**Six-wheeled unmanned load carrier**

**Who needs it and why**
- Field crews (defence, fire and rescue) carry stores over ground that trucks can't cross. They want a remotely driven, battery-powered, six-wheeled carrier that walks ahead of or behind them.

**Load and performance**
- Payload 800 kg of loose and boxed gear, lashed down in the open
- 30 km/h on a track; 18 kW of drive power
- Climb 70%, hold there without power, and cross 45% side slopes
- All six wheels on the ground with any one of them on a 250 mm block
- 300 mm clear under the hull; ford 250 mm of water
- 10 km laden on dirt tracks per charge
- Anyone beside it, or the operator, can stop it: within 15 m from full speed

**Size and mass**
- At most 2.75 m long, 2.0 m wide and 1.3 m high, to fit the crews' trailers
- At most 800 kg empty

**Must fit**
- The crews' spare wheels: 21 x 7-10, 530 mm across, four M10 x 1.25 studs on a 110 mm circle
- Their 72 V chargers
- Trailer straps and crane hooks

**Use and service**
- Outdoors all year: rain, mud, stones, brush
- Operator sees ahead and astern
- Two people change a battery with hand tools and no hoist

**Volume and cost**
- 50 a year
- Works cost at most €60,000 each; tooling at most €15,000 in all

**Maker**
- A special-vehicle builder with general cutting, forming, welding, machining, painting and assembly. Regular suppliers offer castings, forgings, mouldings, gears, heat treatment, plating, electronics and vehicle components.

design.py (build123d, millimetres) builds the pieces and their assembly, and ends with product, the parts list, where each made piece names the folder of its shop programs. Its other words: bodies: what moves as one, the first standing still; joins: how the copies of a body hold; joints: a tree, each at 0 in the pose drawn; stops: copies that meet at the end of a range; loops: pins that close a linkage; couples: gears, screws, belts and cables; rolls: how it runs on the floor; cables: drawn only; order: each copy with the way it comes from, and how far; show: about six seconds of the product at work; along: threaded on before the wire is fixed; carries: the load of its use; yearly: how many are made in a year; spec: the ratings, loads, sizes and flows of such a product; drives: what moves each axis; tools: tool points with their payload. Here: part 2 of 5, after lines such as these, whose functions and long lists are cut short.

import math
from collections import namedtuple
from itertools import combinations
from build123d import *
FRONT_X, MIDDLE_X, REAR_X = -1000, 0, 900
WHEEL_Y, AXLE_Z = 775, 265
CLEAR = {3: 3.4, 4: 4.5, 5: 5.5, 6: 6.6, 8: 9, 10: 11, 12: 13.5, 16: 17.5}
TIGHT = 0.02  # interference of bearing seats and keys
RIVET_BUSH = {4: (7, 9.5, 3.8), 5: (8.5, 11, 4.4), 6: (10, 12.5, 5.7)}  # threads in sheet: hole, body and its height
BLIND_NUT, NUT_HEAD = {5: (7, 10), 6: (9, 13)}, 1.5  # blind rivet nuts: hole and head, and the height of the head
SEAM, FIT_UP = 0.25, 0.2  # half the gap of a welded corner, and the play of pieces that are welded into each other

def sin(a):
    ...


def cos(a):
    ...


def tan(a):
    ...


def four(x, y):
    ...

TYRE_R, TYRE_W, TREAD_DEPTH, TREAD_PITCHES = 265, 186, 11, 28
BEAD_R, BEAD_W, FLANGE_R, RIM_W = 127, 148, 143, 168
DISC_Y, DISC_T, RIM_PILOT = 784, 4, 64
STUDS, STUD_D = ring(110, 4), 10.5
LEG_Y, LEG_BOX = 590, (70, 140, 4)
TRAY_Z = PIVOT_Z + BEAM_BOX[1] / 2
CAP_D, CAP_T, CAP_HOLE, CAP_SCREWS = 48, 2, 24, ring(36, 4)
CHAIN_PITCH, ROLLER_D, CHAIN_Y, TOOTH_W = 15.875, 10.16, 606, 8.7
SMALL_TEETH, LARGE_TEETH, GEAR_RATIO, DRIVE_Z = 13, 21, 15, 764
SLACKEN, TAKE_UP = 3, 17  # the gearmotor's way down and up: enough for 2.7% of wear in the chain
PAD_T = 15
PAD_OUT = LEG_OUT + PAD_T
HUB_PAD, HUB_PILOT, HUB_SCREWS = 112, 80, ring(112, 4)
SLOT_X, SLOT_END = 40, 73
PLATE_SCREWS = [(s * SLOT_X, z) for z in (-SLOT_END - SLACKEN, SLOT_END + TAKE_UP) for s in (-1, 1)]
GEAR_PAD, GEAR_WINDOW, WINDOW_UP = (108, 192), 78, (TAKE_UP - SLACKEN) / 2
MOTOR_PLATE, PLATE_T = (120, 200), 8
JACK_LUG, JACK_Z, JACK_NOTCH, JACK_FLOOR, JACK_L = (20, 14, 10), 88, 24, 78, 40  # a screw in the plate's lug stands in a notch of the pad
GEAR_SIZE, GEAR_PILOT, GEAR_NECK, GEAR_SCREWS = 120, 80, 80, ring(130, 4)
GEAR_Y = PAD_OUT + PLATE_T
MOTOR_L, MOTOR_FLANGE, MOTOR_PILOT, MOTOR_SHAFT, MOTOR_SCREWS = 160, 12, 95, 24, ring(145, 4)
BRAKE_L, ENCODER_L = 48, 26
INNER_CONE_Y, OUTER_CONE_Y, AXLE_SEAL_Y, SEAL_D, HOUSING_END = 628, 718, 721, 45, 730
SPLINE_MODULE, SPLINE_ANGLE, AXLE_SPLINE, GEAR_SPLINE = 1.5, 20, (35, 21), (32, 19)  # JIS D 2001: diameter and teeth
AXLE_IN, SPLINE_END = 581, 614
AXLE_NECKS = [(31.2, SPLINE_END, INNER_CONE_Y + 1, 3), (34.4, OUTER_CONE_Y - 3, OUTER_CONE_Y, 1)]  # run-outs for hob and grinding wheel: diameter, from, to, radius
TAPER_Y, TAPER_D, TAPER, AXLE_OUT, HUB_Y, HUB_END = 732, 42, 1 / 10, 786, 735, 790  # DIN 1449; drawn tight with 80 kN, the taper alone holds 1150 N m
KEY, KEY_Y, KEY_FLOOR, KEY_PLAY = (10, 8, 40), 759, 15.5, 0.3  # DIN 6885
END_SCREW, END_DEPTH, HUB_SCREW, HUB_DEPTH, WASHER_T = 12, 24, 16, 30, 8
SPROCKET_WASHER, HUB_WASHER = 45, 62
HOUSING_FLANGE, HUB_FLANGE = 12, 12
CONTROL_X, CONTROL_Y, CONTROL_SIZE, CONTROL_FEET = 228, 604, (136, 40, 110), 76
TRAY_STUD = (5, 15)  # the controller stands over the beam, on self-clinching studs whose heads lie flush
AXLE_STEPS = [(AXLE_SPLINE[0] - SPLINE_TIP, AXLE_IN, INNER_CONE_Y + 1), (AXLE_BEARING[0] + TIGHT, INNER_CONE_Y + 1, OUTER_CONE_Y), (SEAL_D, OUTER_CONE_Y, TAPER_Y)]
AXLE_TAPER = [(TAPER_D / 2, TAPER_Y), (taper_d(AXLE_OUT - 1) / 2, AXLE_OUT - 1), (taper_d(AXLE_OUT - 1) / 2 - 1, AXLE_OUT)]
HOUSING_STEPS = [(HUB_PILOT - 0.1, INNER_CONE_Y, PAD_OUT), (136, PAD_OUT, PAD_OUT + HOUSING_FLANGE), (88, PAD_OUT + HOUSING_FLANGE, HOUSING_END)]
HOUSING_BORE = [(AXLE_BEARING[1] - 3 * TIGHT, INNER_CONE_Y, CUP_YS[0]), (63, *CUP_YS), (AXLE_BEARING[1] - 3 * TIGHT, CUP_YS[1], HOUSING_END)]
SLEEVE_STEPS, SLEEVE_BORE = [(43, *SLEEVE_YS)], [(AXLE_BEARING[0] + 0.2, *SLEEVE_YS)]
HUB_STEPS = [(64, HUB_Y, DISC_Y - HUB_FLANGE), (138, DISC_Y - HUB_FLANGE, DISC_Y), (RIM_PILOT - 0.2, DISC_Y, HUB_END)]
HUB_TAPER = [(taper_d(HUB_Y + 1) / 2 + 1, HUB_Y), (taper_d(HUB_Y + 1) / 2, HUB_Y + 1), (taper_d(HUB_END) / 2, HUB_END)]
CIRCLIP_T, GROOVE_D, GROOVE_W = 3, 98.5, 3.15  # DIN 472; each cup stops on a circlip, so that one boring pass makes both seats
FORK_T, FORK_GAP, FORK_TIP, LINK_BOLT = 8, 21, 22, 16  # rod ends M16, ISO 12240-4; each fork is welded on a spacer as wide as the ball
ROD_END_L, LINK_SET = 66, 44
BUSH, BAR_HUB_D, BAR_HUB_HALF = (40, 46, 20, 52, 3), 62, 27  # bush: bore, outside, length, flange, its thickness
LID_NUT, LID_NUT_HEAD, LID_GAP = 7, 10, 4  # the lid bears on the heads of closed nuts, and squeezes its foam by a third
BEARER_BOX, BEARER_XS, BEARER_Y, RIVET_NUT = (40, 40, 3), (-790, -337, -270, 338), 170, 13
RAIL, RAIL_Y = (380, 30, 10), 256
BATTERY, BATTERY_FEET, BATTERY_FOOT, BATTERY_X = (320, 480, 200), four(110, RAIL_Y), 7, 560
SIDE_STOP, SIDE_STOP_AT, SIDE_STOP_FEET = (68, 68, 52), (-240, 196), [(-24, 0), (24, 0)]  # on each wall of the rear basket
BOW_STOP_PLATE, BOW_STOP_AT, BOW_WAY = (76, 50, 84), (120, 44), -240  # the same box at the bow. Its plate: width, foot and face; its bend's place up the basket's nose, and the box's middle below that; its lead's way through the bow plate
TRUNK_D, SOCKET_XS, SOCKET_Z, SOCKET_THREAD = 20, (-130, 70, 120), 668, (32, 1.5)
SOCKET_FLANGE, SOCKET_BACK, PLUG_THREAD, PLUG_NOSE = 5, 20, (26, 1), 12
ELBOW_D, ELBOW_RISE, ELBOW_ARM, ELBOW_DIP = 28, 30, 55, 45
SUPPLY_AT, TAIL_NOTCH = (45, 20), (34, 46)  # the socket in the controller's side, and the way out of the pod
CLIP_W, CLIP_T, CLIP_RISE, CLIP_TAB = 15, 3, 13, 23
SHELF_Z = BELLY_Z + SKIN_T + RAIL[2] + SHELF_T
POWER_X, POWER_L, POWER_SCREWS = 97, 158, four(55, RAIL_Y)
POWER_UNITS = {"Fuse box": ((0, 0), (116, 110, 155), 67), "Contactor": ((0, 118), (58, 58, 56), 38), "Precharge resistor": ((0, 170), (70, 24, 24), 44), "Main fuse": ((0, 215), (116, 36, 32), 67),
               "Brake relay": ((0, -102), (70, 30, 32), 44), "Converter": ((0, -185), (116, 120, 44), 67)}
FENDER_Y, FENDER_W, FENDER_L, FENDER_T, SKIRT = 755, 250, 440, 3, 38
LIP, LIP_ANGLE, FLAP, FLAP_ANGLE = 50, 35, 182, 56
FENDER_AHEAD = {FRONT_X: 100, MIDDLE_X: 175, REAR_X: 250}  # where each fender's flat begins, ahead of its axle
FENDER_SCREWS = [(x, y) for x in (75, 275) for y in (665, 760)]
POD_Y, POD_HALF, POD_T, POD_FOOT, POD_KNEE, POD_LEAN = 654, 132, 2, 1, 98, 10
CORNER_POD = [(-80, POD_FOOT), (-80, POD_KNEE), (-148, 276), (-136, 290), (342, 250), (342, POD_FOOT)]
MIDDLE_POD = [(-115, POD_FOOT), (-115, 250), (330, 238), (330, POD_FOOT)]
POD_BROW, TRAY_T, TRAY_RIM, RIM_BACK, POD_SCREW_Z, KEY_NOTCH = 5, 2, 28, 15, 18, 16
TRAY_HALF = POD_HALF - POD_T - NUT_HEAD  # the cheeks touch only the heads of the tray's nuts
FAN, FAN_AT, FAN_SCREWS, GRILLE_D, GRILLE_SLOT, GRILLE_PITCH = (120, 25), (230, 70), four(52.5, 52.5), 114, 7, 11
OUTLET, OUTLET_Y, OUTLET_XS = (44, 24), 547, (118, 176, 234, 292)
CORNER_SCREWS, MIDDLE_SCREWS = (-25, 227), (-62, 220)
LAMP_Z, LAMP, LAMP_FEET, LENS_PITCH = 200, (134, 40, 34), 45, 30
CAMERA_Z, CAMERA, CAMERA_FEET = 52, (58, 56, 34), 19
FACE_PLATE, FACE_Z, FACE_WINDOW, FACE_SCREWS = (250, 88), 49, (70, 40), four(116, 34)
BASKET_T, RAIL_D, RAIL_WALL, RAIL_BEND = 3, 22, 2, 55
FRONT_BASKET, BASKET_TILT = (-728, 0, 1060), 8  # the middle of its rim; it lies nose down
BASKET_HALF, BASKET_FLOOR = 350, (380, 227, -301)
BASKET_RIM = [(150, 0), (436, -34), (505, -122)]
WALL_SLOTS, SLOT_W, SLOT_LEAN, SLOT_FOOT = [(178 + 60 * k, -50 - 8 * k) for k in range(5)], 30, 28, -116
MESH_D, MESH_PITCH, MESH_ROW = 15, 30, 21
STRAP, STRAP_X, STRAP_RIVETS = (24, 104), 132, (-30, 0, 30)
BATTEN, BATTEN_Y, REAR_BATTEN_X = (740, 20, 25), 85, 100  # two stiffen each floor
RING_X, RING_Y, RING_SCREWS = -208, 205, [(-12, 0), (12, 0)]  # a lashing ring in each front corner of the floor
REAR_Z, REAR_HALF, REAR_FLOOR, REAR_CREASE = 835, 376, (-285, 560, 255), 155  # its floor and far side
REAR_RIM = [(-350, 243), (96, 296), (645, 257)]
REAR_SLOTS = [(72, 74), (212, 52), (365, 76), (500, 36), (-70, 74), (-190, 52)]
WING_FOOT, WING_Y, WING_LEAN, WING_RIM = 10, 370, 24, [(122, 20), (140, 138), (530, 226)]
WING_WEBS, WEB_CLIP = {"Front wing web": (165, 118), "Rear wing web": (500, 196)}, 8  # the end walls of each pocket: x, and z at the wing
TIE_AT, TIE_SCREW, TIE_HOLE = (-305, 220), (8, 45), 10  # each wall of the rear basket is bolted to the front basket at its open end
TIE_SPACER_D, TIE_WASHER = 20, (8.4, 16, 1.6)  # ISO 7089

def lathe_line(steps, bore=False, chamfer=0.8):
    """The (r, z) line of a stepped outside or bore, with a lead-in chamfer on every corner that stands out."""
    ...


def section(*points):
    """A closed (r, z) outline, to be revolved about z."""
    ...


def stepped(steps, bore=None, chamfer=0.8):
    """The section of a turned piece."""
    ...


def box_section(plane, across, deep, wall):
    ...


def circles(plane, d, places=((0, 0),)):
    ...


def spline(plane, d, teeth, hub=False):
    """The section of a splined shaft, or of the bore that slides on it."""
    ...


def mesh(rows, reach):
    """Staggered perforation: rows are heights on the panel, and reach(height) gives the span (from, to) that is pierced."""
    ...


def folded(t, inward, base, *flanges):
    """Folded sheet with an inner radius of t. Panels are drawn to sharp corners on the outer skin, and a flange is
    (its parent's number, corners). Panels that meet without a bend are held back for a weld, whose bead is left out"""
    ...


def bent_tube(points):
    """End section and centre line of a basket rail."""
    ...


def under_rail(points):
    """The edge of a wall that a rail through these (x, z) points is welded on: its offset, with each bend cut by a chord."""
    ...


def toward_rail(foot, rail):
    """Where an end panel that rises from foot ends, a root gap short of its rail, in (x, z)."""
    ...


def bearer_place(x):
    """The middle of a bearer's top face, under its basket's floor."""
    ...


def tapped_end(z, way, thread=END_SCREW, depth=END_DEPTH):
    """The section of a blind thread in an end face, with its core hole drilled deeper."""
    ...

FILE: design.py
def make_gearbox_pad():
    with BuildPart() as pad:
        with BuildSketch():
            with Locations((0, WINDOW_UP)):
                RectangleRounded(*GEAR_PAD, 12)
                SlotCenterToCenter(SLACKEN + TAKE_UP, GEAR_WINDOW, rotation=90, mode=Mode.SUBTRACT)
            with Locations((0, JACK_FLOOR)):
                RectangleRounded(JACK_NOTCH, GEAR_PAD[1], 3, align=(Align.CENTER, Align.MIN), mode=Mode.SUBTRACT)
            with Locations(*PLATE_SCREWS):
                Circle(12 / 2, mode=Mode.SUBTRACT)
        extrude(amount=PAD_T)
    return pad.part


def make_leg_cap():
    with BuildPart() as cap:
        with BuildSketch():
            Circle(CAP_D / 2)
            with Locations(*CAP_SCREWS):
                Circle(CLEAR[4] / 2, mode=Mode.SUBTRACT)
        extrude(amount=CAP_T)
    return cap.part


# ================================================================ wheel drive; z is the distance from the vehicle's middle
def make_bearing_housing():
    with BuildPart() as housing:
        revolve(stepped(HOUSING_STEPS, HOUSING_BORE))
        extrude(circles(Plane.XY.offset(PAD_OUT), CLEAR[12], HUB_SCREWS), HOUSING_FLANGE, mode=Mode.SUBTRACT)
    return housing.part


KEY_SEAT = Plane((KEY_FLOOR, 0, KEY_Y), x_dir=(0, 0, 1), z_dir=(1, 0, 0))
HOB_END = SPLINE_END + AXLE_NECKS[0][3]


def make_axle():
    """Splined for the sprocket, and tapered for the hub"""
    with BuildPart() as axle:
        revolve(section((0, AXLE_IN), *lathe_line(AXLE_STEPS), *AXLE_TAPER, (0, AXLE_OUT)))
        with BuildSketch(Plane.XZ):
            for d, z0, z1, r in AXLE_NECKS:
                with Locations((d / 2 + r, (z0 + z1) / 2)):
                    SlotOverall(z1 - z0, 2 * r, rotation=90)
        revolve(mode=Mode.SUBTRACT)
        with BuildSketch(Plane.XY.offset(AXLE_IN)):
            Circle(AXLE_SPLINE[0])
            add(spline(Plane.XY, *AXLE_SPLINE), mode=Mode.SUBTRACT)
        extrude(amount=HOB_END - AXLE_IN, mode=Mode.SUBTRACT)
        revolve(tapped_end(AXLE_IN, 1), mode=Mode.SUBTRACT)
        revolve(tapped_end(AXLE_OUT, -1, HUB_SCREW, HUB_DEPTH), mode=Mode.SUBTRACT)
        with BuildSketch(KEY_SEAT):
            SlotOverall(KEY[2], KEY[0] - TIGHT)
        extrude(amount=KEY[1], mode=Mode.SUBTRACT)
    return axle.part


def make_cone_sleeve():
    """Ground to the length that gives each pair of axle bearings its preload"""
    with BuildPart() as sleeve:
        revolve(stepped(SLEEVE_STEPS, SLEEVE_BORE, 0.5))
    return sleeve.part


KEYWAY_TOP = KEY_FLOOR + KEY[1] + KEY_PLAY


def make_wheel_hub():
    with BuildPart() as hub:
        revolve(section(*lathe_line(HUB_STEPS), *HUB_TAPER[::-1]))
        with BuildSketch(Plane.XY.offset(HUB_Y)):
            Rectangle(KEYWAY_TOP, KEY[0], align=(Align.MIN, Align.CENTER))
        extrude(amount=HUB_END - HUB_Y, mode=Mode.SUBTRACT)
        extrude(circles(Plane.XY.offset(DISC_Y), STUD_D, STUDS), -HUB_FLANGE, mode=Mode.SUBTRACT)
    return hub.part


def make_end_washer(d=SPROCKET_WASHER, screw=END_SCREW):
    with BuildPart() as washer:
        with BuildSketch():
            Circle(d / 2)
            Circle(CLEAR[screw] / 2, mode=Mode.SUBTRACT)
        extrude(amount=WASHER_T)
    return washer.part


def make_hub_washer():
    return make_end_washer(HUB_WASHER, HUB_SCREW)


SINK_D = 18  # ISO 10642 M8


def make_motor_plate():
    """Slides in its slots to tension the chain"""
    with BuildPart() as plate:
        with BuildSketch():
            RectangleRounded(*MOTOR_PLATE, 12)
            Circle(GEAR_PILOT / 2, mode=Mode.SUBTRACT)
            with Locations(*four(SLOT_X, MOTOR_PLATE[1] / 2)):
                SlotCenterToCenter(MOTOR_PLATE[1] - 2 * SLOT_END, CLEAR[12], rotation=90, mode=Mode.SUBTRACT)
        extrude(amount=PLATE_T)
        with Locations(*[Location((x, y, 0), (180, 0, 0)) for x, y in GEAR_SCREWS]):
            CounterSinkHole(CLEAR[8] / 2, SINK_D / 2, counter_sink_angle=90)
    return plate.part


def make_jack_lug():
    with BuildPart() as lug:
        with BuildSketch():
            Rectangle(*JACK_LUG[:2])
            Circle(6 / 2, mode=Mode.SUBTRACT)
        extrude(amount=JACK_LUG[2])
    return lug.part


# ================================================================ fenders, trays and pods
def make_fender(side):
    """Origin at the front edge of the flat."""
    half = FENDER_W / 2
    top = [Vector(-LIP * cos(LIP_ANGLE), -LIP * sin(LIP_ANGLE)), Vector(0, 0), Vector(FENDER_L, 0), Vector(FENDER_L + FLAP * cos(FLAP_ANGLE), -FLAP * sin(FLAP_ANGLE))]
    down = [Vector(sin(LIP_ANGLE), -cos(LIP_ANGLE)), Vector(tan(LIP_ANGLE / 2), -1), Vector(-tan(FLAP_ANGLE / 2), -1), Vector(-sin(FLAP_ANGLE), -cos(FLAP_ANGLE))]
    hem = [p + way * SKIRT for p, way in zip(top, down)]

    def panel(k):
        return [(p.X, y, p.Y) for p, y in ((top[k], -half), (top[k + 1], -half), (top[k + 1], half), (top[k], half))]

    def skirt(k, y):
        return [(p.X, y, p.Y) for p in (top[k], top[k + 1], hem[k + 1], hem[k])]

    with BuildPart() as fender:
        add(folded(FENDER_T, (0, 0, -1), panel(1), (0, panel(0)), (0, panel(2)), *[(parent, skirt(k, y)) for parent, k in ((0, 1), (1, 0), (2, 2)) for y in (-half, half)]))
        extrude(circles(Plane.XY, CLEAR[6], [(x, side * (y - FENDER_Y)) for x, y in FENDER_SCREWS]), -FENDER_T, mode=Mode.SUBTRACT)
    return fender.part


def make_left_fender():
    return make_fender(-1)


def make_right_fender():
    return make_fender(1)


def make_tray(outline, screws, axle, hand):
    """The pod's floor, welded round the leg; hand is the side that lies outboard"""
    x0, x1 = outline[0][0] + POD_T + NUT_HEAD, outline[-1][0] - POD_T - NUT_HEAD
    with BuildPart() as tray:
        add(folded(TRAY_T, (0, 0, 1), [(x0, -TRAY_HALF, 0), (x1, -TRAY_HALF, 0), (x1, TRAY_HALF, 0), (x0, TRAY_HALF, 0)],
                   *[(0, [(x0 + RIM_BACK, y, 0), (x1 - RIM_BACK, y, 0), (x1 - RIM_BACK, y, TRAY_RIM), (x0 + RIM_BACK, y, TRAY_RIM)]) for y in (-TRAY_HALF, TRAY_HALF)]))
        with BuildSketch():
            with Locations((0, hand * (LEG_Y - POD_Y))):
                RectangleRounded(LEG_BOX[1] + 2 * FIT_UP, LEG_BOX[0] + 2 * FIT_UP, 2 * LEG_BOX[2])
            with Locations(*[(x, hand * (OUTLET_Y - POD_Y)) for x in OUTLET_XS]):
                RectangleRounded(*OUTLET, 6)
            with Locations(*[(x - FENDER_AHEAD[axle], hand * (y - POD_Y)) for x, y in FENDER_SCREWS]):
                Circle(RIVET_BUSH[6][0] / 2)
            with Locations(*[(CONTROL_X + s * CONTROL_FEET, hand * (CONTROL_Y - POD_Y)) for s in (-1, 1)]):
                Circle(TRAY_STUD[0] / 2)
        extrude(amount=TRAY_T, mode=Mode.SUBTRACT)
        extrude(circles(Plane.XZ, BLIND_NUT[5][0], [(x, POD_SCREW_Z) for x in screws]), POD_HALF, both=True, mode=Mode.SUBTRACT)
        notches = [(x, DRIVE_Z - TRAY_Z + z) for x, z in PLATE_SCREWS if z < 0]  # a straight key reaches the motor plate's lower screws
        extrude(circles(Plane.XZ, KEY_NOTCH, notches), -hand * POD_HALF, mode=Mode.SUBTRACT)
    return tray.part


def make_corner_tray_a():
    return make_tray(CORNER_POD, CORNER_SCREWS, FRONT_X, -1)


def make_corner_tray_b():
    return make_tray(CORNER_POD, CORNER_SCREWS, FRONT_X, 1)


def make_left_middle_tray():
    return make_tray(MIDDLE_POD, MIDDLE_SCREWS, MIDDLE_X, -1)


def make_right_middle_tray():
    return make_tray(MIDDLE_POD, MIDDLE_SCREWS, MIDDLE_X, 1)


def pod_half(z):
    return POD_HALF - max(z - POD_KNEE, 0) * tan(POD_LEAN)


def hood_panel(a, b):
    """The strip of a hood between two points of its outline, as wide as the room between the cheeks."""
    points = [a, *[(a[0], POD_KNEE)] * ((a[1] - POD_KNEE) * (b[1] - POD_KNEE) < 0), b]
    edge = [(x, pod_half(z) - POD_T - FIT_UP, z) for x, z in points]
    return edge + [(x, -y, z) for x, y, z in edge[::-1]]


FACE_WAY = (Vector(CORNER_POD[2][0], 0, CORNER_POD[2][1]) - Vector(CORNER_POD[1][0], 0, POD_KNEE)).normalized()
LAMP_FACE = Plane(Vector(CORNER_POD[1][0], 0, POD_KNEE) + FACE_WAY * ((LAMP_Z - POD_KNEE) / FACE_WAY.Z), x_dir=(0, -1, 0), z_dir=Vector(0, -1, 0).cross(FACE_WAY))
CAMERA_FACE = Plane((CORNER_POD[0][0], 0, FACE_Z), x_dir=(0, -1, 0), z_dir=(-1, 0, 0))


def tail_notch(x):
    """Straddles the trunk, so that the pod lifts off with the drive plugged in"""
    with BuildSketch(Plane.YZ.offset(x)) as sketch:
        SlotOverall(2 * TAIL_NOTCH[1], TAIL_NOTCH[0], rotation=90)
    return sketch.sketch


def make_corner_hood():
    foot, knee, brow, crest, tail, heel = CORNER_POD
    with BuildPart() as hood:
        add(folded(POD_T, (0, 0, -1), hood_panel(crest, tail), (0, hood_panel(tail, heel)), (0, hood_panel(brow, crest)), (2, hood_panel(knee, brow)), (3, hood_panel(foot, knee))))
        with BuildSketch(LAMP_FACE):
            with Locations((-LAMP_FEET, 0), (LAMP_FEET, 0)):
                Circle(CLEAR[5] / 2)
            Circle(10 / 2)
        extrude(amount=-POD_T, mode=Mode.SUBTRACT)
        with BuildSketch(CAMERA_FACE):
            RectangleRounded(*FACE_WINDOW, 6)
            with Locations(*FACE_SCREWS):
                Circle(RIVET_BUSH[4][0] / 2)
        extrude(amount=-POD_T, mode=Mode.SUBTRACT)
        extrude(tail_notch(heel[0]), -POD_T, mode=Mode.SUBTRACT)
    return hood.part


def make_middle_hood():
    foot, crest, tail, heel = MIDDLE_POD
    with BuildPart() as hood:
        add(folded(POD_T, (0, 0, -1), hood_panel(crest, tail), (0, hood_panel(tail, heel)), (0, hood_panel(foot, crest))))
        extrude(tail_notch(heel[0]), -POD_T, mode=Mode.SUBTRACT)
    return hood.part


def fan_face(side):
    """The outside of a cheek, at the middle of its fan."""
    x, up = FAN_AT
    return Plane((x, side * (POD_HALF - up * sin(POD_LEAN)), POD_KNEE + up * cos(POD_LEAN)), x_dir=(-side, 0, 0), z_dir=(0, side * cos(POD_LEAN), sin(POD_LEAN)))


def make_cheek(outline, screws, brow, side, vented=False):
    """A pod's side: upright to the knee, then leaning in. It stands proud of the lamp face by brow."""
    x0, x1 = outline[0][0] - brow, outline[-1][0]
    crown = [(x - brow * (x < 0), z) for x, z in outline if z > POD_KNEE]
    lower, upper = [(x0, POD_FOOT), (x0, POD_KNEE), (x1, POD_KNEE), (x1, POD_FOOT)], [(x0, POD_KNEE), *crown, (x1, POD_KNEE)]
    with BuildPart() as cheek:
        add(folded(POD_T, (0, -side, 0), [(x, side * pod_half(z), z) for x, z in upper], (0, [(x, side * POD_HALF, z) for x, z in lower])))
        extrude(circles(Plane.XZ, CLEAR[5], [(x, POD_SCREW_Z) for x in screws]), -side * POD_HALF, mode=Mode.SUBTRACT)
        if vented:
            with BuildSketch(fan_face(side)):
                for v in ((k + 0.5) * GRILLE_PITCH for k in range(-5, 5)):
                    with Locations((0, v)):
                        SlotOverall(round(math.sqrt(GRILLE_D ** 2 - 4 * v ** 2)), GRILLE_SLOT)
                with Locations(*FAN_SCREWS):
                    Circle(CLEAR[4] / 2)
            extrude(amount=-POD_T, mode=Mode.SUBTRACT)
    return cheek.part


def make_left_corner_cheek():
    return make_cheek(CORNER_POD, CORNER_SCREWS, POD_BROW, -1)


def make_right_corner_cheek():
    return make_cheek(CORNER_POD, CORNER_SCREWS, POD_BROW, 1)


def make_left_middle_cheek():
    return make_cheek(MIDDLE_POD, MIDDLE_SCREWS, 0, -1)


def make_right_middle_cheek():
    return make_cheek(MIDDLE_POD, MIDDLE_SCREWS, 0, 1)


def make_left_corner_fan_cheek():
    return make_cheek(CORNER_POD, CORNER_SCREWS, POD_BROW, -1, True)


def make_right_corner_fan_cheek():
    return make_cheek(CORNER_POD, CORNER_SCREWS, POD_BROW, 1, True)


def make_left_middle_fan_cheek():
    return make_cheek(MIDDLE_POD, MIDDLE_SCREWS, 0, -1, True)


def make_right_middle_fan_cheek():
    return make_cheek(MIDDLE_POD, MIDDLE_SCREWS, 0, 1, True)


def make_camera_plate():
    with BuildPart() as plate:
        with BuildSketch():
            RectangleRounded(*FACE_PLATE, 4)
            with Locations(*FACE_SCREWS, *[(x, CAMERA_Z - FACE_Z) for x in (-CAMERA_FEET, CAMERA_FEET)]):
                Circle(CLEAR[4] / 2, mode=Mode.SUBTRACT)
            with Locations((0, CAMERA_Z - FACE_Z)):
                Circle(14 / 2, mode=Mode.SUBTRACT)
        extrude(amount=POD_T)
    return plate.part


# ================================================================ baskets
def slanted_slots(plane, slots, lean):
    """Parallelogram windows in a basket wall: (x at the top, z at the top, z at the foot, width)."""
    with BuildSketch(plane) as sketch:
        for x, top, foot, width in slots:
            run = math.copysign((top - foot) * tan(SLOT_LEAN), lean or x)
            Polygon((x - width / 2, top), (x + width / 2, top), (x + width / 2 + run, foot), (x - width / 2 + run, foot), align=None)
        fillet(sketch.vertices(), 5)
    return sketch.sketch


def slope_plane(origin, along, rise):
    """A slanted panel's plane: x along its foot, y up its slope."""
    return Plane(origin, x_dir=along, z_dir=Vector(along).cross(Vector(rise)))


BASKET_WALL = BASKET_HALF + BASKET_T / 2
NOSE = toward_rail(BASKET_FLOOR[::2], BASKET_RIM[-1])
NOSE_FACE = slope_plane((-BASKET_FLOOR[0], 0, BASKET_FLOOR[2]), (0, 1, 0), (BASKET_FLOOR[0] - NOSE[0], 0, NOSE[1] - BASKET_FLOOR[2]))
BOW_STOP_FACE = Plane(NOSE_FACE.from_local_coords((0, BOW_STOP_AT[0], 0)) - (BASKET_T, 0, BOW_STOP_AT[1]), x_dir=(0, -1, 0), z_dir=(-1, 0, 0))
FRONT_MOUNTS = [((bearer_place(x).position.X - FRONT_BASKET[0] + BASKET_FLOOR[2] * sin(BASKET_TILT)) / cos(BASKET_TILT), y) for x in BEARER_XS[:2] for y in (-BEARER_Y, BEARER_Y)]
REAR_MOUNTS = [(x, y) for x in BEARER_XS[2:] for y in (-BEARER_Y, BEARER_Y)]
STRAP_Z = -RAIL_D / 2 - 3 - STRAP[1] / 2
FRONT_PLACE = Location(FRONT_BASKET, (0, -BASKET_TILT, 0))
FRONT_TIE = (FRONT_PLACE.inverse() * Pos(TIE_AT[0], 0, REAR_Z + TIE_AT[1])).position


def make_front_tub():
    """Floor, pierced bilges and ends, and slotted walls, folded from one blank and welded at the corners."""
    x, y, floor = BASKET_FLOOR
    nose, crease = NOSE
    edge = under_rail([(0, 0), *BASKET_RIM])[1:-1] + [NOSE]
    wall = [(-u, w) for u, w in edge[::-1]] + edge
    with BuildPart() as tub:
        add(folded(BASKET_T, (0, 0, 1), [(u, v, floor) for u, v in four(x, y)],
                   *[(0, [(-x, s * y, floor), (x, s * y, floor), (nose, s * BASKET_WALL, crease), (-nose, s * BASKET_WALL, crease)]) for s in (-1, 1)],
                   *[(0, [(s * x, -y, floor), (s * x, y, floor), (s * nose, BASKET_WALL, crease), (s * nose, -BASKET_WALL, crease)]) for s in (-1, 1)],
                   *[(k, [(u, s * BASKET_WALL, w) for u, w in wall]) for k, s in ((1, -1), (2, 1))]))
        windows = [(s * u, top, SLOT_FOOT, SLOT_W) for u, top in WALL_SLOTS for s in (-1, 1)]
        extrude(slanted_slots(Plane.XZ, windows, 0), BASKET_WALL, both=True, mode=Mode.SUBTRACT)
        with BuildSketch(Plane.XZ) as handle:
            Polygon((-112, -24), (112, -24), (90, -60), (-90, -60), align=None)
            fillet(handle.vertices(), 10)
            with Locations(*[(s * STRAP_X, STRAP_Z + z) for s in (-1, 1) for z in STRAP_RIVETS]):
                Circle(5.2 / 2)
            with Locations((FRONT_TIE.X, FRONT_TIE.Z)):
                Circle(TIE_HOLE / 2)
        extrude(amount=BASKET_WALL, both=True, mode=Mode.SUBTRACT)
        extrude(circles(Plane.XY.offset(floor), CLEAR[10], FRONT_MOUNTS), BASKET_T, mode=Mode.SUBTRACT)
        extrude(circles(Plane.XY.offset(floor), CLEAR[6], [(RING_X + u, s * RING_Y) for u, _ in RING_SCREWS for s in (-1, 1)]), BASKET_T, mode=Mode.SUBTRACT)
        with BuildSketch(*[slope_plane((0, s * y, floor), (s, 0, 0), (0, s * (BASKET_WALL - y), crease - floor)) for s in (-1, 1)]):
            with Locations(*mesh([56 + k * MESH_ROW for k in range(6)], lambda v: (-(270 + 0.9 * v), 270 + 0.9 * v))):
                Circle(MESH_D / 2)
        with BuildSketch(*[slope_plane((s * x, 0, floor), (0, -s, 0), (s * (nose - x), 0, crease - floor)) for s in (-1, 1)]):
            holes = mesh([30 + k * MESH_ROW for k in range(8)], lambda v: (52, 170 + 0.6 * v))
            with Locations(*holes, *[(-u, v) for u, v in holes]):
                Circle(MESH_D / 2)
            with Locations(*[(u, 104) for u, _ in SIDE_STOP_FEET]):  # a straight key reaches the bow stop's screws through these
                SlotOverall(160, 12, rotation=90)
        extrude(amount=BASKET_T, mode=Mode.SUBTRACT, clean=False)
    return tub.part


FRONT_RAIL = [(x, -BASKET_HALF, z) for x, z in [(0, 0), *BASKET_RIM]] + [(x, BASKET_HALF, z) for x, z in [*BASKET_RIM[::-1], (0, 0)]]
REAR_RAIL = [(x, -REAR_HALF, z) for x, z in REAR_RIM] + [(x, REAR_HALF, z) for x, z in REAR_RIM[::-1]]
WING_RAIL = [(x, z, 0) for x, z in WING_RIM]


def make_rail_tube(points):
    with BuildPart() as rail:
        end, path = bent_tube(points)
        sweep(end, path)
    return rail.part


def make_front_rail():
    return make_rail_tube(FRONT_RAIL)


def make_rear_rail():
    return make_rail_tube(REAR_RAIL)


def make_wing_rail():
    return make_rail_tube(WING_RAIL)


def make_floor_batten():
    with BuildPart() as batten:
        with BuildSketch():
            Rectangle(*BATTEN[:2])
        extrude(amount=BATTEN[2])
    return batten.part


def make_wall_strap():
    with BuildPart() as strap:
        with BuildSketch():
            RectangleRounded(*STRAP, 4)
            with Locations(*[(0, z) for z in STRAP_RIVETS]):
                Circle(5.2 / 2, mode=Mode.SUBTRACT)
        extrude(amount=BASKET_T)
    return strap.part


def make_bow_stop_plate():
    """Welded under the front basket's nose; its face carries the bow's stop"""
    width, foot, face = BOW_STOP_PLATE
    root, top = ([tuple(NOSE_FACE.from_local_coords((s * width / 2, v, 0))) for s in (-1, 1)] for v in (BOW_STOP_AT[0], BOW_STOP_AT[0] + foot))
    with BuildPart() as plate:
        add(folded(BASKET_T, (-1, 0, 0), [*root, *top[::-1]], (0, [*root, *[(x, y, z - face) for x, y, z in root[::-1]]])))
        extrude(circles(BOW_STOP_FACE, CLEAR[4], SIDE_STOP_FEET), -BASKET_T, mode=Mode.SUBTRACT)
    return plate.part


def make_lashing_plate():
    """Fills a corner of the nose; its origin is that corner."""
    with BuildPart() as plate:
        with BuildSketch():
            Polygon((0, 45), (45, 0), (115, 0), (115, 60), (55, 125), (0, 125), align=None)
            with Locations((58, 58)):
                SlotOverall(50, 22, rotation=-45, mode=Mode.SUBTRACT)
        extrude(amount=BASKET_T)
    return plate.part


REAR_WALL = REAR_HALF + BASKET_T / 2
TAIL = toward_rail((REAR_FLOOR[1], 0), REAR_RIM[-1])


def make_rear_tub():
    """Open toward the front basket, whose tail nests in it."""
    x0, x1, y = REAR_FLOOR
    knee = x1 + (TAIL[0] - x1) * REAR_CREASE / TAIL[1]
    wall = [(x0, REAR_CREASE), *under_rail(REAR_RIM)[:-1], TAIL, (knee, REAR_CREASE)]
    tail = [(x1, y, 0), (knee, REAR_WALL, REAR_CREASE), (TAIL[0], REAR_WALL, TAIL[1])]
    with BuildPart() as tub:
        add(folded(BASKET_T, (0, 0, 1), [(x0, -y, 0), (x1, -y, 0), (x1, y, 0), (x0, y, 0)],
                   *[(0, [(x0, s * y, 0), (x1, s * y, 0), (knee, s * REAR_WALL, REAR_CREASE), (x0, s * REAR_WALL, REAR_CREASE)]) for s in (-1, 1)],
                   (0, tail + [(u, -v, w) for u, v, w in tail[::-1]]),
                   *[(k, [(u, s * REAR_WALL, w) for u, w in wall]) for k, s in ((1, -1), (2, 1))]))
        windows = [(u + width / 2, REAR_RIM[1][1] - 30 - abs(u + width / 2 - REAR_RIM[1][0]) * (0.07 if u > 0 else 0.14), REAR_CREASE + 20, width) for u, width in REAR_SLOTS]
        extrude(slanted_slots(Plane.XZ, windows, 1), REAR_WALL, both=True, mode=Mode.SUBTRACT)
        extrude(circles(Plane.XZ, CLEAR[4], [(SIDE_STOP_AT[0] + u, SIDE_STOP_AT[1]) for u, _ in SIDE_STOP_FEET]), REAR_WALL, both=True, mode=Mode.SUBTRACT)
        extrude(circles(Plane.XZ, TIE_HOLE, [TIE_AT]), REAR_WALL, both=True, mode=Mode.SUBTRACT)
        end = slope_plane((x1, 0, 0), (0, -1, 0), (TAIL[0] - x1, 0, TAIL[1]))
        holes = mesh([60 + k * MESH_ROW for k in range(6)], lambda v: (52, 180 + 0.6 * v))
        extrude(circles(Plane.XY, CLEAR[10], REAR_MOUNTS), BASKET_T, mode=Mode.SUBTRACT)
        extrude(circles(end, MESH_D, holes + [(-u, v) for u, v in holes]), BASKET_T, mode=Mode.SUBTRACT)
    return tub.part


TIE_SPACER_STEPS = [(TIE_SPACER_D, BASKET_WALL, REAR_WALL - BASKET_T)]


def make_tie_spacer():
    """Fills the gap between the walls of the two baskets"""
    with BuildPart() as spacer:
        revolve(stepped(TIE_SPACER_STEPS))
        extrude(circles(Plane.XY, CLEAR[TIE_SCREW[0]]), REAR_WALL, mode=Mode.SUBTRACT)
    return spacer.part


def bilge_y(z):
    """Where a piece that is welded on the rear tub's bilge meets it."""
    return REAR_FLOOR[2] + z * (REAR_WALL - REAR_FLOOR[2]) / REAR_CREASE + 0.1


def wing_plane(side):
    return slope_plane((0, side * WING_Y, WING_FOOT), (1, 0, 0), (0, side * sin(WING_LEAN), cos(WING_LEAN)))


def make_wing(side):
    """A pierced side pocket on the rear basket."""
    plane, edge = wing_plane(side), under_rail(WING_RIM)
    x0, x1 = edge[0][0], edge[-1][0] - 30
    root = bilge_y(WING_FOOT + BASKET_T)
    panel = [tuple(plane.from_local_coords(p)) for p in [(x0, 0), *edge, (x1, 0)]]
    with BuildPart() as wing:
        add(folded(BASKET_T, (0, -side, 0), panel, (0, [(x0, side * WING_Y, WING_FOOT), (x1, side * WING_Y, WING_FOOT), (x1, side * root, WING_FOOT), (x0, side * root, WING_FOOT)])))
        holes = mesh([28 + k * MESH_ROW for k in range(8)], lambda v: (max(170, 170 + (v - 108) * 4.4), 482 + 0.14 * v))
        extrude(circles(plane, MESH_D - 3, holes), side * BASKET_T, mode=Mode.SUBTRACT)
    return wing.part


def make_left_wing():
    return make_wing(-1)


def make_right_wing():
    return make_wing(1)


def make_wing_web(name):
    """Drawn in (y, z). It ties the wing's rim to the tub's crease; its clipped corners clear seam and bend, and drain the pocket."""
    def wing_y(z):
        return WING_Y + (z - WING_FOOT) * tan(WING_LEAN) - BASKET_T / cos(WING_LEAN)

    foot, top = WING_FOOT + BASKET_T, WING_WEBS[name][1]
    clip = foot + WEB_CLIP
    with BuildPart() as web:
        with BuildSketch():
            Polygon((bilge_y(clip) + WEB_CLIP, foot), (wing_y(foot) - WEB_CLIP, foot), (wing_y(clip), clip), (wing_y(top), top),
                    (bilge_y(REAR_CREASE), REAR_CREASE), (bilge_y(clip), clip), align=None)
        extrude(amount=BASKET_T / 2, both=True)
    return web.part


def make_front_wing_web():
    return make_wing_web("Front wing web")


def make_rear_wing_web():
    return make_wing_web("Rear wing web")

# ================================================================ bought parts, drawn simply to their sizes
def make_knob(outline):
    """One tread block, standing at its place round the tyre."""
    half, middle = TYRE_W / 2, sum(u for u, _ in outline) / len(outline)
    crown = [(212, half - 14), (212, half + 1), (234, half - 5), (250, half - 24), (260, half - 54), (TYRE_R - 0.6, 10)]
    with BuildPart() as knob:
        with BuildSketch(Plane.YZ.offset(190)):
            Polygon(*[(u - middle, v) for u, v in outline], align=None)
        extrude(amount=100)
        extrude(section(*crown, *[(r, -z) for r, z in crown[::-1]], (229, 24 - half), (246, 0), (229, half - 24)), 40, both=True, mode=Mode.INTERSECT)
    return Rot(0, 0, math.degrees(middle / TYRE_R)) * knob.part


def make_tyre():
    half, seat, r = TYRE_W / 2, BEAD_W / 2, TYRE_R - TREAD_DEPTH
    knobs = [[(-20, 52), (-8, 44), (16, 50), (19, 110), (-19, 110)], [(12, 7), (33, 3), (52, 11), (45, 24), (51, 39), (29, 35), (10, 40), (17, 23)]]
    knobs = [make_knob(outline) for knob in knobs for outline in (knob, [(15 - u, -v) for u, v in knob])]
    shoulder, lining = (232, half - 17), [(BEAD_R, seat - 12), (150, seat - 10), (192, half - 10), (224, half - 28), (r - 14, 25)]
    with BuildPart() as tyre:
        with BuildSketch(Plane.XZ):
            with BuildLine():
                for s in (-1, 1):
                    ThreePointArc((FLANGE_R + 1, s * seat), (190, s * half), (shoulder[0], s * shoulder[1]))
                    Polyline((FLANGE_R + 1, s * seat), (BEAD_R, s * seat), *[(u, s * v) for u, v in lining])
                ThreePointArc(shoulder, (r, 0), (shoulder[0], -shoulder[1]))
                Line(lining[-1], (lining[-1][0], -lining[-1][1]))
            make_face()
        revolve()
        add([Rot(0, 0, (k + 0.1) * 360 / TREAD_PITCHES) * knob for k in range(TREAD_PITCHES) for knob in knobs])
    return tyre.part


def make_rim():
    seat, lip, disc, well = BEAD_W / 2, RIM_W / 2, DISC_Y - WHEEL_Y, 110
    outer = [(well, 30), (well + 4, 38), (BEAD_R - 3, 44), (BEAD_R, 50), (BEAD_R, seat), (FLANGE_R - 3, seat), (FLANGE_R, seat + 4), (FLANGE_R, lip)]
    inner = [(FLANGE_R - 3, lip), (FLANGE_R - 6, seat + 4), (BEAD_R, seat + 3), (BEAD_R - 3, seat - 1), (BEAD_R - 3, 52), (BEAD_R - 6, 46), (well + 1, 40), (well - 3, 31)]
    with BuildPart() as rim:
        revolve(section(*outer, *inner, (well - 3, disc + 14), (well - 12, disc + DISC_T), (RIM_PILOT / 2, disc + DISC_T), (RIM_PILOT / 2, disc), (well - 3, disc),
                        *[(r, -z) for r, z in inner[::-1]], *[(r, -z) for r, z in outer[::-1]]))
        extrude(circles(Plane.XY.offset(disc), CLEAR[10], STUDS), DISC_T, mode=Mode.SUBTRACT)
        with Locations(Location((-well + 8, 0, 36), (0, 50, 0))):
            Cylinder(4, 24)  # valve
    return rim.part


def make_turned(*points):
    with BuildPart() as part:
        revolve(section(*points))
    return part.part


def make_ring(bore, outside, length):
    return make_turned((bore / 2, 0), (outside / 2, 0), (outside / 2, length), (bore / 2, length))


def make_wheel_stud():
    return make_turned((0, -4), (8, -4), (8, 0), (STUD_D / 2 + 0.04, 0), (STUD_D / 2 + 0.04, HUB_FLANGE - 1), (5, HUB_FLANGE - 1), (5, 33), (4.2, 34), (0, 34))


def make_screw(kind, d, length):
    """ISO 4762 cap, ISO 7380 button, ISO 10642 countersunk and ISO 4017 hexagon heads."""
    across = {"cap": {3: 5.5, 4: 7, 5: 8.5, 6: 10, 8: 13, 10: 16, 12: 18}, "button": {4: 7.6, 5: 9.5, 6: 10.5, 8: 14, 10: 17.5}, "sunk": {8: 17.9}, "hexagon": {12: 18, 16: 24}}[kind][d]
    r, head = d / 2, across / 2
    top = {"cap": d, "button": 0.55 * d, "sunk": 0, "hexagon": 0.625 * d}[kind]
    crown = {"cap": [(r, 0), (head, 0), (head, 0.9 * top), (0.9 * head, top)], "button": [(r, 0), (head, 0), (head, 0.15 * top), (0.8 * head, 0.6 * top), (0.42 * head, top)], "sunk": [(r, r - head), (head, 0)], "hexagon": [(r, top)]}[kind]
    with BuildPart() as screw:
        revolve(section((0, -length), (r, -length), *crown, (0, top)))
        with BuildSketch(Plane.XY.offset(top)):
            RegularPolygon(head if kind == "hexagon" else 0.38 * d if kind == "cap" else 0.3 * d, 6, major_radius=False)
        if kind == "hexagon":
            extrude(amount=-top)
        else:
            extrude(amount=-0.4 * d, mode=Mode.SUBTRACT)
    return screw.part


def make_flange_screw():
    with BuildPart() as screw:
        add(make_screw("cap", 12, 20))
        extrude(circles(Plane.XY, 24), 3)
    return screw.part


def make_nut(d, across, height, collar=0):
    with BuildPart() as nut:
        with BuildSketch():
            RegularPolygon(across / 2, 6, major_radius=False)
        extrude(amount=height)
        if collar:
            extrude(circles(Plane.XY.offset(height), 0.9 * across), collar)
        Hole(d / 2)
    return nut.part


def make_cone(bore, outside, width, cone, cup):
    """Inner ring and rollers of a tapered roller bearing, standing on its back face."""
    r, depth = bore / 2, (outside - bore) / 2
    return make_turned((r, 0), (r + 0.45 * depth, 0), (r + 0.45 * depth, 1.5), (r + 0.84 * depth, width - cup), (r + 0.62 * depth, cone - 1), (r + 0.3 * depth, cone - 1), (r + 0.3 * depth, cone), (r, cone))


def make_cup(bore, outside, width, cone, cup):
    r, depth = bore / 2 + 0.05, (outside - bore) / 2
    return make_turned((r + 0.84 * depth, width - cup), (outside / 2, width - cup), (outside / 2, width), (r + 0.62 * depth, width), (r + 0.62 * depth, cone - 1))


def make_lip_seal(bore, outside, width):
    r, big = bore / 2, outside / 2
    return make_turned((r, 0), (big, 0), (big, width), (big - 2, width), (big - 2, 2), (r + 3, 2), (r + 3, width - 2), (r, width - 2))


def make_locknut():
    with BuildPart() as nut:
        revolve(section((30, 0), (36, 0), (40, 3), (40, 11), (30, 11)))
        with PolarLocations(40, 4):
            Box(6, 7, 30, mode=Mode.SUBTRACT)
    return nut.part


def make_circlip():
    with BuildPart() as clip:
        with BuildSketch():
            Circle(GROOVE_D / 2)
            Circle(GROOVE_D / 2 - 8, mode=Mode.SUBTRACT)
            Rectangle(GROOVE_D, 22, align=(Align.MIN, Align.CENTER), mode=Mode.SUBTRACT)
        extrude(amount=CIRCLIP_T)
    return clip.part


def make_rivet_bush(d, sheet):
    """Its spigot fills the sheet from z = 0 down, and its body lies behind."""
    hole, body, height = RIVET_BUSH[d]
    return make_turned((d / 2, 0), (hole / 2, 0), (hole / 2, -sheet), (body / 2, -sheet), (body / 2, -sheet - height), (d / 2, -sheet - height))


def make_blind_nut(d):
    """Its head lies on the sheet, from z = 0 up."""
    r, head = (size / 2 for size in BLIND_NUT[d])
    return make_turned((d / 2, -11), (r, -11), (r, 0), (head, 0), (head, 0.5), (head - 1, NUT_HEAD), (d / 2, NUT_HEAD))


def make_lid_nut():
    r, head = LID_NUT / 2, LID_NUT_HEAD / 2
    return make_turned((0, -14), (r, -14), (r, 0), (head, 0), (head, LID_GAP), (2.5, LID_GAP), (2.5, -8), (0, -8))


def make_key():
    with BuildPart() as key:
        with BuildSketch():
            SlotOverall(KEY[2], KEY[0])
        extrude(amount=KEY[1])
    return key.part


def pitch_radius(teeth):
    return CHAIN_PITCH / 2 / sin(180 / teeth)


def make_sprocket(teeth, gap_at, hub, bore, z0, z1):
    r, roller = pitch_radius(teeth), ROLLER_D / 2 + 0.05
    with BuildPart() as sprocket:
        with BuildSketch(Plane.XY.offset(CHAIN_Y - TOOTH_W / 2)):
            Circle(r + 3.3)
            with PolarLocations(r, teeth, gap_at):
                Circle(roller, mode=Mode.SUBTRACT)
                Polygon(*[(-roller * sin(28), s * roller * cos(28)) for s in (1, -1)], *[(6, s * (roller / cos(28) + 6 * tan(28))) for s in (-1, 1)], align=None, mode=Mode.SUBTRACT)
        extrude(amount=TOOTH_W)
        extrude(circles(Plane.XY.offset(z0), hub), z1 - z0)
        extrude(spline(Plane.XY.offset(z0), *bore, hub=True), z1 - z0, mode=Mode.SUBTRACT)
        extrude(circles(Plane.XY.offset(z1), bore[0] + 1), -2, mode=Mode.SUBTRACT)
    return sprocket.part


PINION_Y = CHAIN_Y - TOOTH_W / 2


def make_large_sprocket():
    return make_sprocket(LARGE_TEETH, -90, 51, AXLE_SPLINE, AXLE_IN - 1, INNER_CONE_Y)


def make_small_sprocket():
    return make_sprocket(SMALL_TEETH, 90, 48, GEAR_SPLINE, PINION_Y, PAD_OUT)


def make_chain():
    """80 links, closed: the plates of each side as one band, and the rollers between them."""
    large, small, span, plate = pitch_radius(LARGE_TEETH), pitch_radius(SMALL_TEETH), DRIVE_Z - AXLE_Z, 7.5
    lean = math.degrees(math.asin((large - small) / span))
    low = [Vector(large * sin(k * 360 / LARGE_TEETH), -large * cos(k * 360 / LARGE_TEETH)) for k in range(6)]
    high = [Vector(small * sin(k * 360 / SMALL_TEETH), span + small * cos(k * 360 / SMALL_TEETH)) for k in range(4)]
    ys = [low[-1].Y + (high[-1].Y - low[-1].Y) * k / 32 for k in range(1, 32)]
    run = [Vector(large / cos(lean) - y * tan(lean), y) for y in ys]
    rollers = low + high + run + [Vector(-p.X, p.Y) for p in low[1:] + high[1:] + run]
    with BuildPart() as chain:
        with BuildSketch(Plane.XY.offset(TOOTH_W / 2 + 0.4), Plane.XY.offset(-TOOTH_W / 2 - 6.2)):
            for out, mode in ((plate, Mode.ADD), (-plate, Mode.SUBTRACT)):
                a, b = (large + out) * Vector(cos(lean), sin(lean)), Vector(0, span) + (small + out) * Vector(cos(lean), sin(lean))
                with BuildLine():
                    Line(a, b)
                    ThreePointArc(b, (0, span + small + out), (-b.X, b.Y))
                    Line((-b.X, b.Y), (-a.X, a.Y))
                    ThreePointArc((-a.X, a.Y), (0, -large - out), a)
                make_face(mode=mode)
        extrude(amount=5.8)
        extrude(circles(Plane.XY, ROLLER_D, rollers), TOOTH_W / 2 + 1, both=True)
    return chain.part


MOTOR_AXIS = Plane((GEAR_NECK, 0, GEAR_SIZE / 2), x_dir=(0, 1, 0), z_dir=(1, 0, 0))


def make_gearbox_case():
    """Origin on its mounting face; the motor's face looks along x."""
    half = GEAR_SIZE / 2
    with BuildPart() as case:
        with BuildSketch(MOTOR_AXIS):
            RectangleRounded(GEAR_SIZE, GEAR_SIZE, 5)
        extrude(amount=-GEAR_NECK - half)
        extrude(circles(Plane.XY, GEAR_PILOT - 0.05), -6)
        revolve(section((0, -6), (22.55, -6), (22.55, 24), (50, 24), (50, 96), (20.05, 96), (20.05, 112), (0, 112)), mode=Mode.SUBTRACT)
        extrude(circles(MOTOR_AXIS, 36.1), -40, mode=Mode.SUBTRACT)
        extrude(circles(MOTOR_AXIS, 46.1), -14.05, mode=Mode.SUBTRACT)
        extrude(circles(MOTOR_AXIS, MOTOR_PILOT), -4, mode=Mode.SUBTRACT)
        extrude(circles(MOTOR_AXIS, 8, MOTOR_SCREWS), -18, mode=Mode.SUBTRACT)
        extrude(circles(Plane.XY, 8, GEAR_SCREWS), 18, mode=Mode.SUBTRACT)
    return case.part


def make_gearbox_output():
    end, shoulder = PINION_Y + 1 - GEAR_Y, PAD_OUT - GEAR_Y
    with BuildPart() as shaft:
        revolve(section((0, shoulder), (22.5, shoulder), (22.5, 24.1), (47, 24.1), (47, 49), (26, 49), (26, 40), (20, 40), (20, 111.9), (0, 111.9)))
        extrude(spline(Plane.XY.offset(end), *GEAR_SPLINE), shoulder - end)
        extrude(circles(Plane.XY.offset(end), END_SCREW), END_DEPTH, mode=Mode.SUBTRACT)
    return shaft.part


def make_gearbox_input():
    """Pinion and keyed sleeve, in the motor's coordinates."""
    with BuildPart() as sleeve:
        revolve(section((0, -56), (10, -56), (10, -32), (18, -32), (18, -14), (23, -14), (23, -5), (MOTOR_SHAFT / 2, -5), (MOTOR_SHAFT / 2, -30), (0, -30)))
        with Locations((MOTOR_SHAFT / 2, 0, -17.5)):
            Box(6.6, 8, 25, mode=Mode.SUBTRACT)
    return sleeve.part


def make_motor_stator():
    """Origin on its flange, y up, the shaft toward -z."""
    r = GEAR_SIZE / 2
    ribs = [p for z in range(24, MOTOR_L - 50, 12) for p in ((r, z), (r - 3, z), (r - 3, z + 6), (r, z + 6))]
    with BuildPart() as stator:
        with BuildSketch():
            RectangleRounded(GEAR_SIZE, GEAR_SIZE, 5)
            Circle(40, mode=Mode.SUBTRACT)
            with Locations(*MOTOR_SCREWS):
                Circle(CLEAR[8] / 2, mode=Mode.SUBTRACT)
        extrude(amount=MOTOR_FLANGE)
        revolve(section((15.05, -3), (MOTOR_PILOT / 2 - 0.02, -3), (MOTOR_PILOT / 2 - 0.02, 6), (r - 1, 6), (r - 1, MOTOR_FLANGE + 2), (r, MOTOR_FLANGE + 2), *ribs, (r, MOTOR_L), (15.05, MOTOR_L), (15.05, MOTOR_L - 14), (36, MOTOR_L - 14), (36, 16), (15.05, 16)))
        with Locations((0, r + 9, MOTOR_L - 24)):
            Box(50, 32, 40)  # power plug
    return stator.part


def make_motor_rotor():
    disc, end = MOTOR_L + 8, MOTOR_L + BRAKE_L + 14
    with BuildPart() as rotor:
        revolve(section((0, -29), (MOTOR_SHAFT / 2, -29), (MOTOR_SHAFT / 2, -5), (15, -5), (15, 16.1), (20, 16.1), (20, 24), (35, 24), (35, MOTOR_L - 22), (20, MOTOR_L - 22), (20, MOTOR_L - 14.1), (15, MOTOR_L - 14.1),
                        (15, disc), (46, disc), (46, disc + 8), (10, disc + 8), (10, end), (0, end)))
        with Locations((MOTOR_SHAFT / 2, 0, -17)):
            Box(6, 8, 20)
    return rotor.part


def make_motor_brake():
    z = MOTOR_L
    with BuildPart() as brake:
        revolve(section((16, z), (56, z), (56, z + BRAKE_L), (11, z + BRAKE_L), (11, z + 16.3), (48, z + 16.3), (48, z + 7.7), (16, z + 7.7)))
        with Locations((0, 64, z + 22)):
            Box(30, 24, 18)
        with Locations((0, 75, z + 42)):
            Box(14, 42, 6)  # hand release
    return brake.part


def make_motor_encoder():
    z = MOTOR_L + BRAKE_L
    with BuildPart() as encoder:
        revolve(section((11, z), (36, z), (36, z + ENCODER_L - 3), (33, z + ENCODER_L), (0, z + ENCODER_L), (0, z + 15), (11, z + 15)))
        with Locations((0, 52, z + 12)):
            Box(24, 40, 16)
    return encoder.part


def make_unit(size, feet, plugs, fins=0):
    """A boxed unit on two feet, with its plugs (x, y, diameter) on top."""
    length, width, height = size
    with BuildPart() as unit:
        with BuildSketch():
            RectangleRounded(length, width, 4)
        extrude(amount=height)
        with BuildSketch():
            RectangleRounded(2 * feet + 14, min(width - 8, 30), 3)
            with Locations((-feet, 0), (feet, 0)):
                Circle(CLEAR[5] / 2, mode=Mode.SUBTRACT)
        extrude(amount=4)
        for x, y, d in plugs:
            extrude(circles(Plane.XY.offset(height), d, [(x, y)]), PLUG_H)
        if fins:
            with Locations(*[(0, s * width / 2, height * (k + 1) / (fins + 1)) for s in (-1, 1) for k in range(fins)]):
                Box(length - 16, 8, 5, mode=Mode.SUBTRACT)
    return unit.part


PLUG_H = 10
CONTROL_PLUGS = {"fan": (-56, 0, 10), "lamp": (-40, 0, 10), "motor": (-12, 0, 24), "brake": (26, 0, 12), "encoder": (42, 0, 12), "sensor": (58, 0, 10)}
UNIT_PLUGS = {"Contactor": {"in": (-16, 0, 18), "out": (16, 0, 18), "coil": (0, -20, 8)},
              "Precharge resistor": {"in": (-28, 0, 8), "out": (28, 0, 8), "coil": (0, 0, 8)},
              "Main fuse": {"in": (44, 0, 20), "out": (-44, 0, 20)},
              "Brake relay": {"in": (29, 0, 10), "out": (-27, 0, 10), "coil": (-12, 0, 8)},
              "Converter": {"plus": (-44, 40, 12), "minus": (0, 40, 12), "drives": (16, 20, 14), "brakes": (29, 40, 10), "board": (-40, -20, 12)},
              "Radio": {"board": (0, 25, 12), "video": (-12, 5, 10), "aerial": (10, -25, 8)},
              "Network switch": {"radio": (-12, -12, 10), "front left": (11, -12, 10), "front right": (11, 12, 10), "rear left": (24, -12, 10), "rear right": (24, 12, 10)},
              "Safety relay": {"board": (-12, 0, 14)},
              "Stop receiver": {"board": (0, -15, 12), "aerial": (-8, 15, 8)},
              "Navigation unit": {"board": (22, -15, 12), "aerial": (8, 15, 8)}}
BATTERY_POLE, POLE_Y, BATTERY_PLUGS, HANDLE_Y = (40, 56, 34), 190, {"data": (0, 0, 16), "charge": (60, -60, 22)}, 130
# The fuse box's sockets lie in its sides: the way each looks, its place along that side, its height and its diameter.
FUSE_PLUGS = {f"{axle} {name}": (way, along, SOCKET_Z - SHELF_Z, 26) for name, s in (("left", -1), ("right", 1)) for axle, way, along in (
    ("front", (-1, 0), s * 25), ("rear", (0, s), SOCKET_XS[1] - POWER_X), ("middle", (0, s), SOCKET_XS[2] - POWER_X))}
FUSE_PLUGS |= {"plus": ((0, 1), 16, 110, 20), "front minus": ((0, -1), -27, 108, 20), "rear minus": ((0, -1), 40, 108, 20), "converter minus": ((0, -1), 0, 76, 12), "12 V": ((0, -1), 16, 88, 14),
               "brakes": ((0, -1), -27, 70, 12), "bus": ((-1, 0), 46, 121, 12)}


def make_motor_controller():
    """It has a supply socket in each side; the spare one is blanked"""
    half = CONTROL_SIZE[1] / 2
    with BuildPart() as controller:
        add(make_unit(CONTROL_SIZE, CONTROL_FEET, CONTROL_PLUGS.values(), 7))
        extrude(circles(Plane.XZ, 38, [SUPPLY_AT]), half, both=True)
        for s in (-1, 1):
            extrude(circles(Plane.XZ.offset(s * half), PLUG_THREAD[0], [SUPPLY_AT]), -s * (PLUG_NOSE + 2), mode=Mode.SUBTRACT)
    return controller.part


def make_fan():
    size, depth = FAN
    with BuildPart() as fan:
        with BuildSketch():
            RectangleRounded(size, size, 6)
            Circle(size / 2 - 2, mode=Mode.SUBTRACT)
            with Locations(*FAN_SCREWS):
                Circle(4 / 2, mode=Mode.SUBTRACT)
        extrude(amount=depth)
        with BuildSketch(Plane.XY.offset(depth)):
            Rectangle(size - 2, 5)
            Rectangle(5, size - 2)
        extrude(amount=-3)
        extrude(circles(Plane.XY.offset(2), 44), depth - 2)
        with PolarLocations(38, 7):
            with Locations(Location((0, 0, 11), (35, 0, 0))):
                Box(36, 24, 1.5)
    return fan.part


def fuse_socket(name):
    (x, y), along, z, _ = FUSE_PLUGS[name]
    length, width, _ = POWER_UNITS["Fuse box"][1]
    return Plane((x * length / 2 or along, y * width / 2 or along, z), z_dir=(x, y, 0))


def make_fuse_box():
    with BuildPart() as box:
        add(make_unit(*POWER_UNITS["Fuse box"][1:], []))
        for name, (*_, d) in FUSE_PLUGS.items():
            extrude(circles(fuse_socket(name), d), PLUG_H)
    return box.part


def make_battery():
    length, width, height = BATTERY
    with BuildPart() as battery:
        with BuildSketch():
            RectangleRounded(length, width, 12)
        extrude(amount=height)
        with BuildSketch():
            RectangleRounded(length - 50, 2 * RAIL_Y + 30, 6)
            with Locations(*BATTERY_FEET):
                Circle(CLEAR[8] / 2, mode=Mode.SUBTRACT)
        extrude(amount=BATTERY_FOOT)
        with Locations((0, -POLE_Y, height), (0, POLE_Y, height)):
            Box(*BATTERY_POLE, align=(Align.CENTER, Align.CENTER, Align.MIN))
        with BuildSketch(Plane.XZ.offset(HANDLE_Y - 8), Plane.XZ.offset(-HANDLE_Y - 8)):  # two handles
            with Locations((0, height)):
                RectangleRounded(124, 84, 16)
                RectangleRounded(104, 64, 8, mode=Mode.SUBTRACT)
        extrude(amount=16)
        for x, y, d in BATTERY_PLUGS.values():
            extrude(circles(Plane.XY.offset(height), d, [(x, y)]), PLUG_H)
    return battery.part


def make_tube_plug(across, deep, wall):
    """The ribs that grip the tube are left out"""
    with BuildPart() as plug:
        with BuildSketch():
            RectangleRounded(deep, across, 2 * wall)
        extrude(amount=4)
        extrude(box_section(Plane.XY, deep - 2 * wall, across - 2 * wall, wall / 2 + 0.1), -16)
    return plug.part


def make_rod_eye():
    """Its shank points along x."""
    with BuildPart() as eye:
        Cylinder(21, 15)
        extrude(circles(Plane.YZ.offset(22), LINK_BOLT), ROD_END_L - 22)
        extrude(circles(Plane.YZ.offset(15), 14), 8)
        Sphere(14.3, mode=Mode.SUBTRACT)
    return eye.part


def make_rod_ball():
    with BuildPart() as ball:
        Sphere(14.25)
        Box(40, 40, FORK_GAP, mode=Mode.INTERSECT)
        Hole(LINK_BOLT / 2)
    return ball.part


def make_bush():
    bore, outside, length, flange, thick = BUSH
    return make_turned((bore / 2, thick - length), (outside / 2 + 0.03, thick - length), (outside / 2 + 0.03, 0), (flange / 2, 0), (flange / 2, thick), (bore / 2, thick))


def make_stud_plug(d, length, flange, thick):
    return make_turned((0, -length), (d / 2, -length), (d / 2, 0), (flange / 2, 0), (flange / 2, thick), (0, thick))


LAMP_BODY = Plane(Vector(0, -3, 10), x_dir=(1, 0, 0), z_dir=(0, -FACE_WAY.X, FACE_WAY.Z))
LENSES = [((k - 1.5) * LENS_PITCH, 0) for k in range(4)]


def make_lamp():
    """Origin on the pod's face; the bar is turned level in its end brackets."""
    length, height, depth = LAMP
    with BuildPart() as lamp:
        with BuildSketch(LAMP_BODY):
            RectangleRounded(length, height, 10)
        extrude(amount=depth)
        extrude(circles(LAMP_BODY.offset(depth), LENS_PITCH - 4, LENSES), -4, mode=Mode.SUBTRACT)
        Box(length + 16, 26, 12, align=(Align.CENTER, Align.CENTER, Align.MIN))
        with BuildSketch(Plane.YZ.offset(length / 2), Plane.YZ.offset(-length / 2 - 8)):
            Polygon((-13, 0), (13, 0), (14, 26), (2, 36), (-10, 28), align=None)
        extrude(amount=8)
        extrude(circles(Plane.YZ, 10, [(2, 23)]), length / 2 + 12, both=True)
        extrude(circles(Plane.XY, 5, [(-LAMP_FEET, 0), (LAMP_FEET, 0)]), 10, mode=Mode.SUBTRACT)
    return lamp.part


def make_lamp_lenses():
    with BuildPart() as lenses:
        for x, _ in LENSES:
            with Locations(LAMP_BODY.location * Pos(x, 0, LAMP[2] - 4)):
                Cone(LENS_PITCH / 2 - 2, LENS_PITCH / 2 - 6, 7, align=(Align.CENTER, Align.CENTER, Align.MIN))
        with Locations(LAMP_BODY.location * Pos(0, 0, LAMP[2] + 0.5)):
            Box(3 * LENS_PITCH, 4, 1)
    return lenses.part


def make_camera():
    width, height, depth = CAMERA
    with BuildPart() as camera:
        with BuildSketch() as outline:
            Rectangle(width, height)
            chamfer(outline.vertices(), 7)
        extrude(amount=depth)
        extrude(circles(Plane.XY.offset(depth), 36), -3, mode=Mode.SUBTRACT)
        extrude(circles(Plane.XY.offset(depth), 6, four(20, 19)), 2)
        extrude(circles(Plane.XY, 4, [(-CAMERA_FEET, 0), (CAMERA_FEET, 0)]), 9, mode=Mode.SUBTRACT)
    return camera.part


def make_camera_glass():
    z = CAMERA[2]
    return make_turned((0, z - 3), (18, z - 3), (18, z - 1), (11, z + 1.5), (0, z + 2.5))


def make_trunk_socket():
    with BuildPart() as socket:
        with BuildSketch():
            RegularPolygon(19, 6, major_radius=False, rotation=30)
        extrude(amount=SOCKET_FLANGE)
        extrude(circles(Plane.XY, SOCKET_THREAD[0]), -SOCKET_BACK)
        extrude(circles(Plane.XY.offset(SOCKET_FLANGE), PLUG_THREAD[0]), -PLUG_NOSE - 2, mode=Mode.SUBTRACT)
    return socket.part


def make_trunk_plug():
    """Origin on the socket's face; the cable leaves along x. Its coupling ring turns by itself"""
    with BuildPart() as plug:
        revolve(stepped([(PLUG_THREAD[0], -PLUG_NOSE, 0), (36, 0, 15), (ELBOW_D + 1, 15, ELBOW_RISE + ELBOW_D / 2 + 1.5)]))
        extrude(circles(Plane.YZ, ELBOW_D, [(0, ELBOW_RISE)]), ELBOW_ARM)
    return plug.part


def make_trunk_clip():
    """DIN 3016. Origin under its screw; the cable runs along y."""
    r = TRUNK_D / 2
    with BuildPart() as clip:
        with BuildSketch(Plane.XZ):
            with Locations((CLIP_TAB, CLIP_RISE)):
                Circle(CLIP_RISE)
            with Locations((-8, 0)):
                Rectangle(CLIP_TAB + 6, CLIP_T, align=Align.MIN)
            with Locations((CLIP_TAB, CLIP_RISE)):
                Circle(r + 0.2, mode=Mode.SUBTRACT)
        extrude(amount=CLIP_W / 2, both=True)
        extrude(circles(Plane.XY, CLEAR[6]), CLIP_T, mode=Mode.SUBTRACT)
    return clip.part
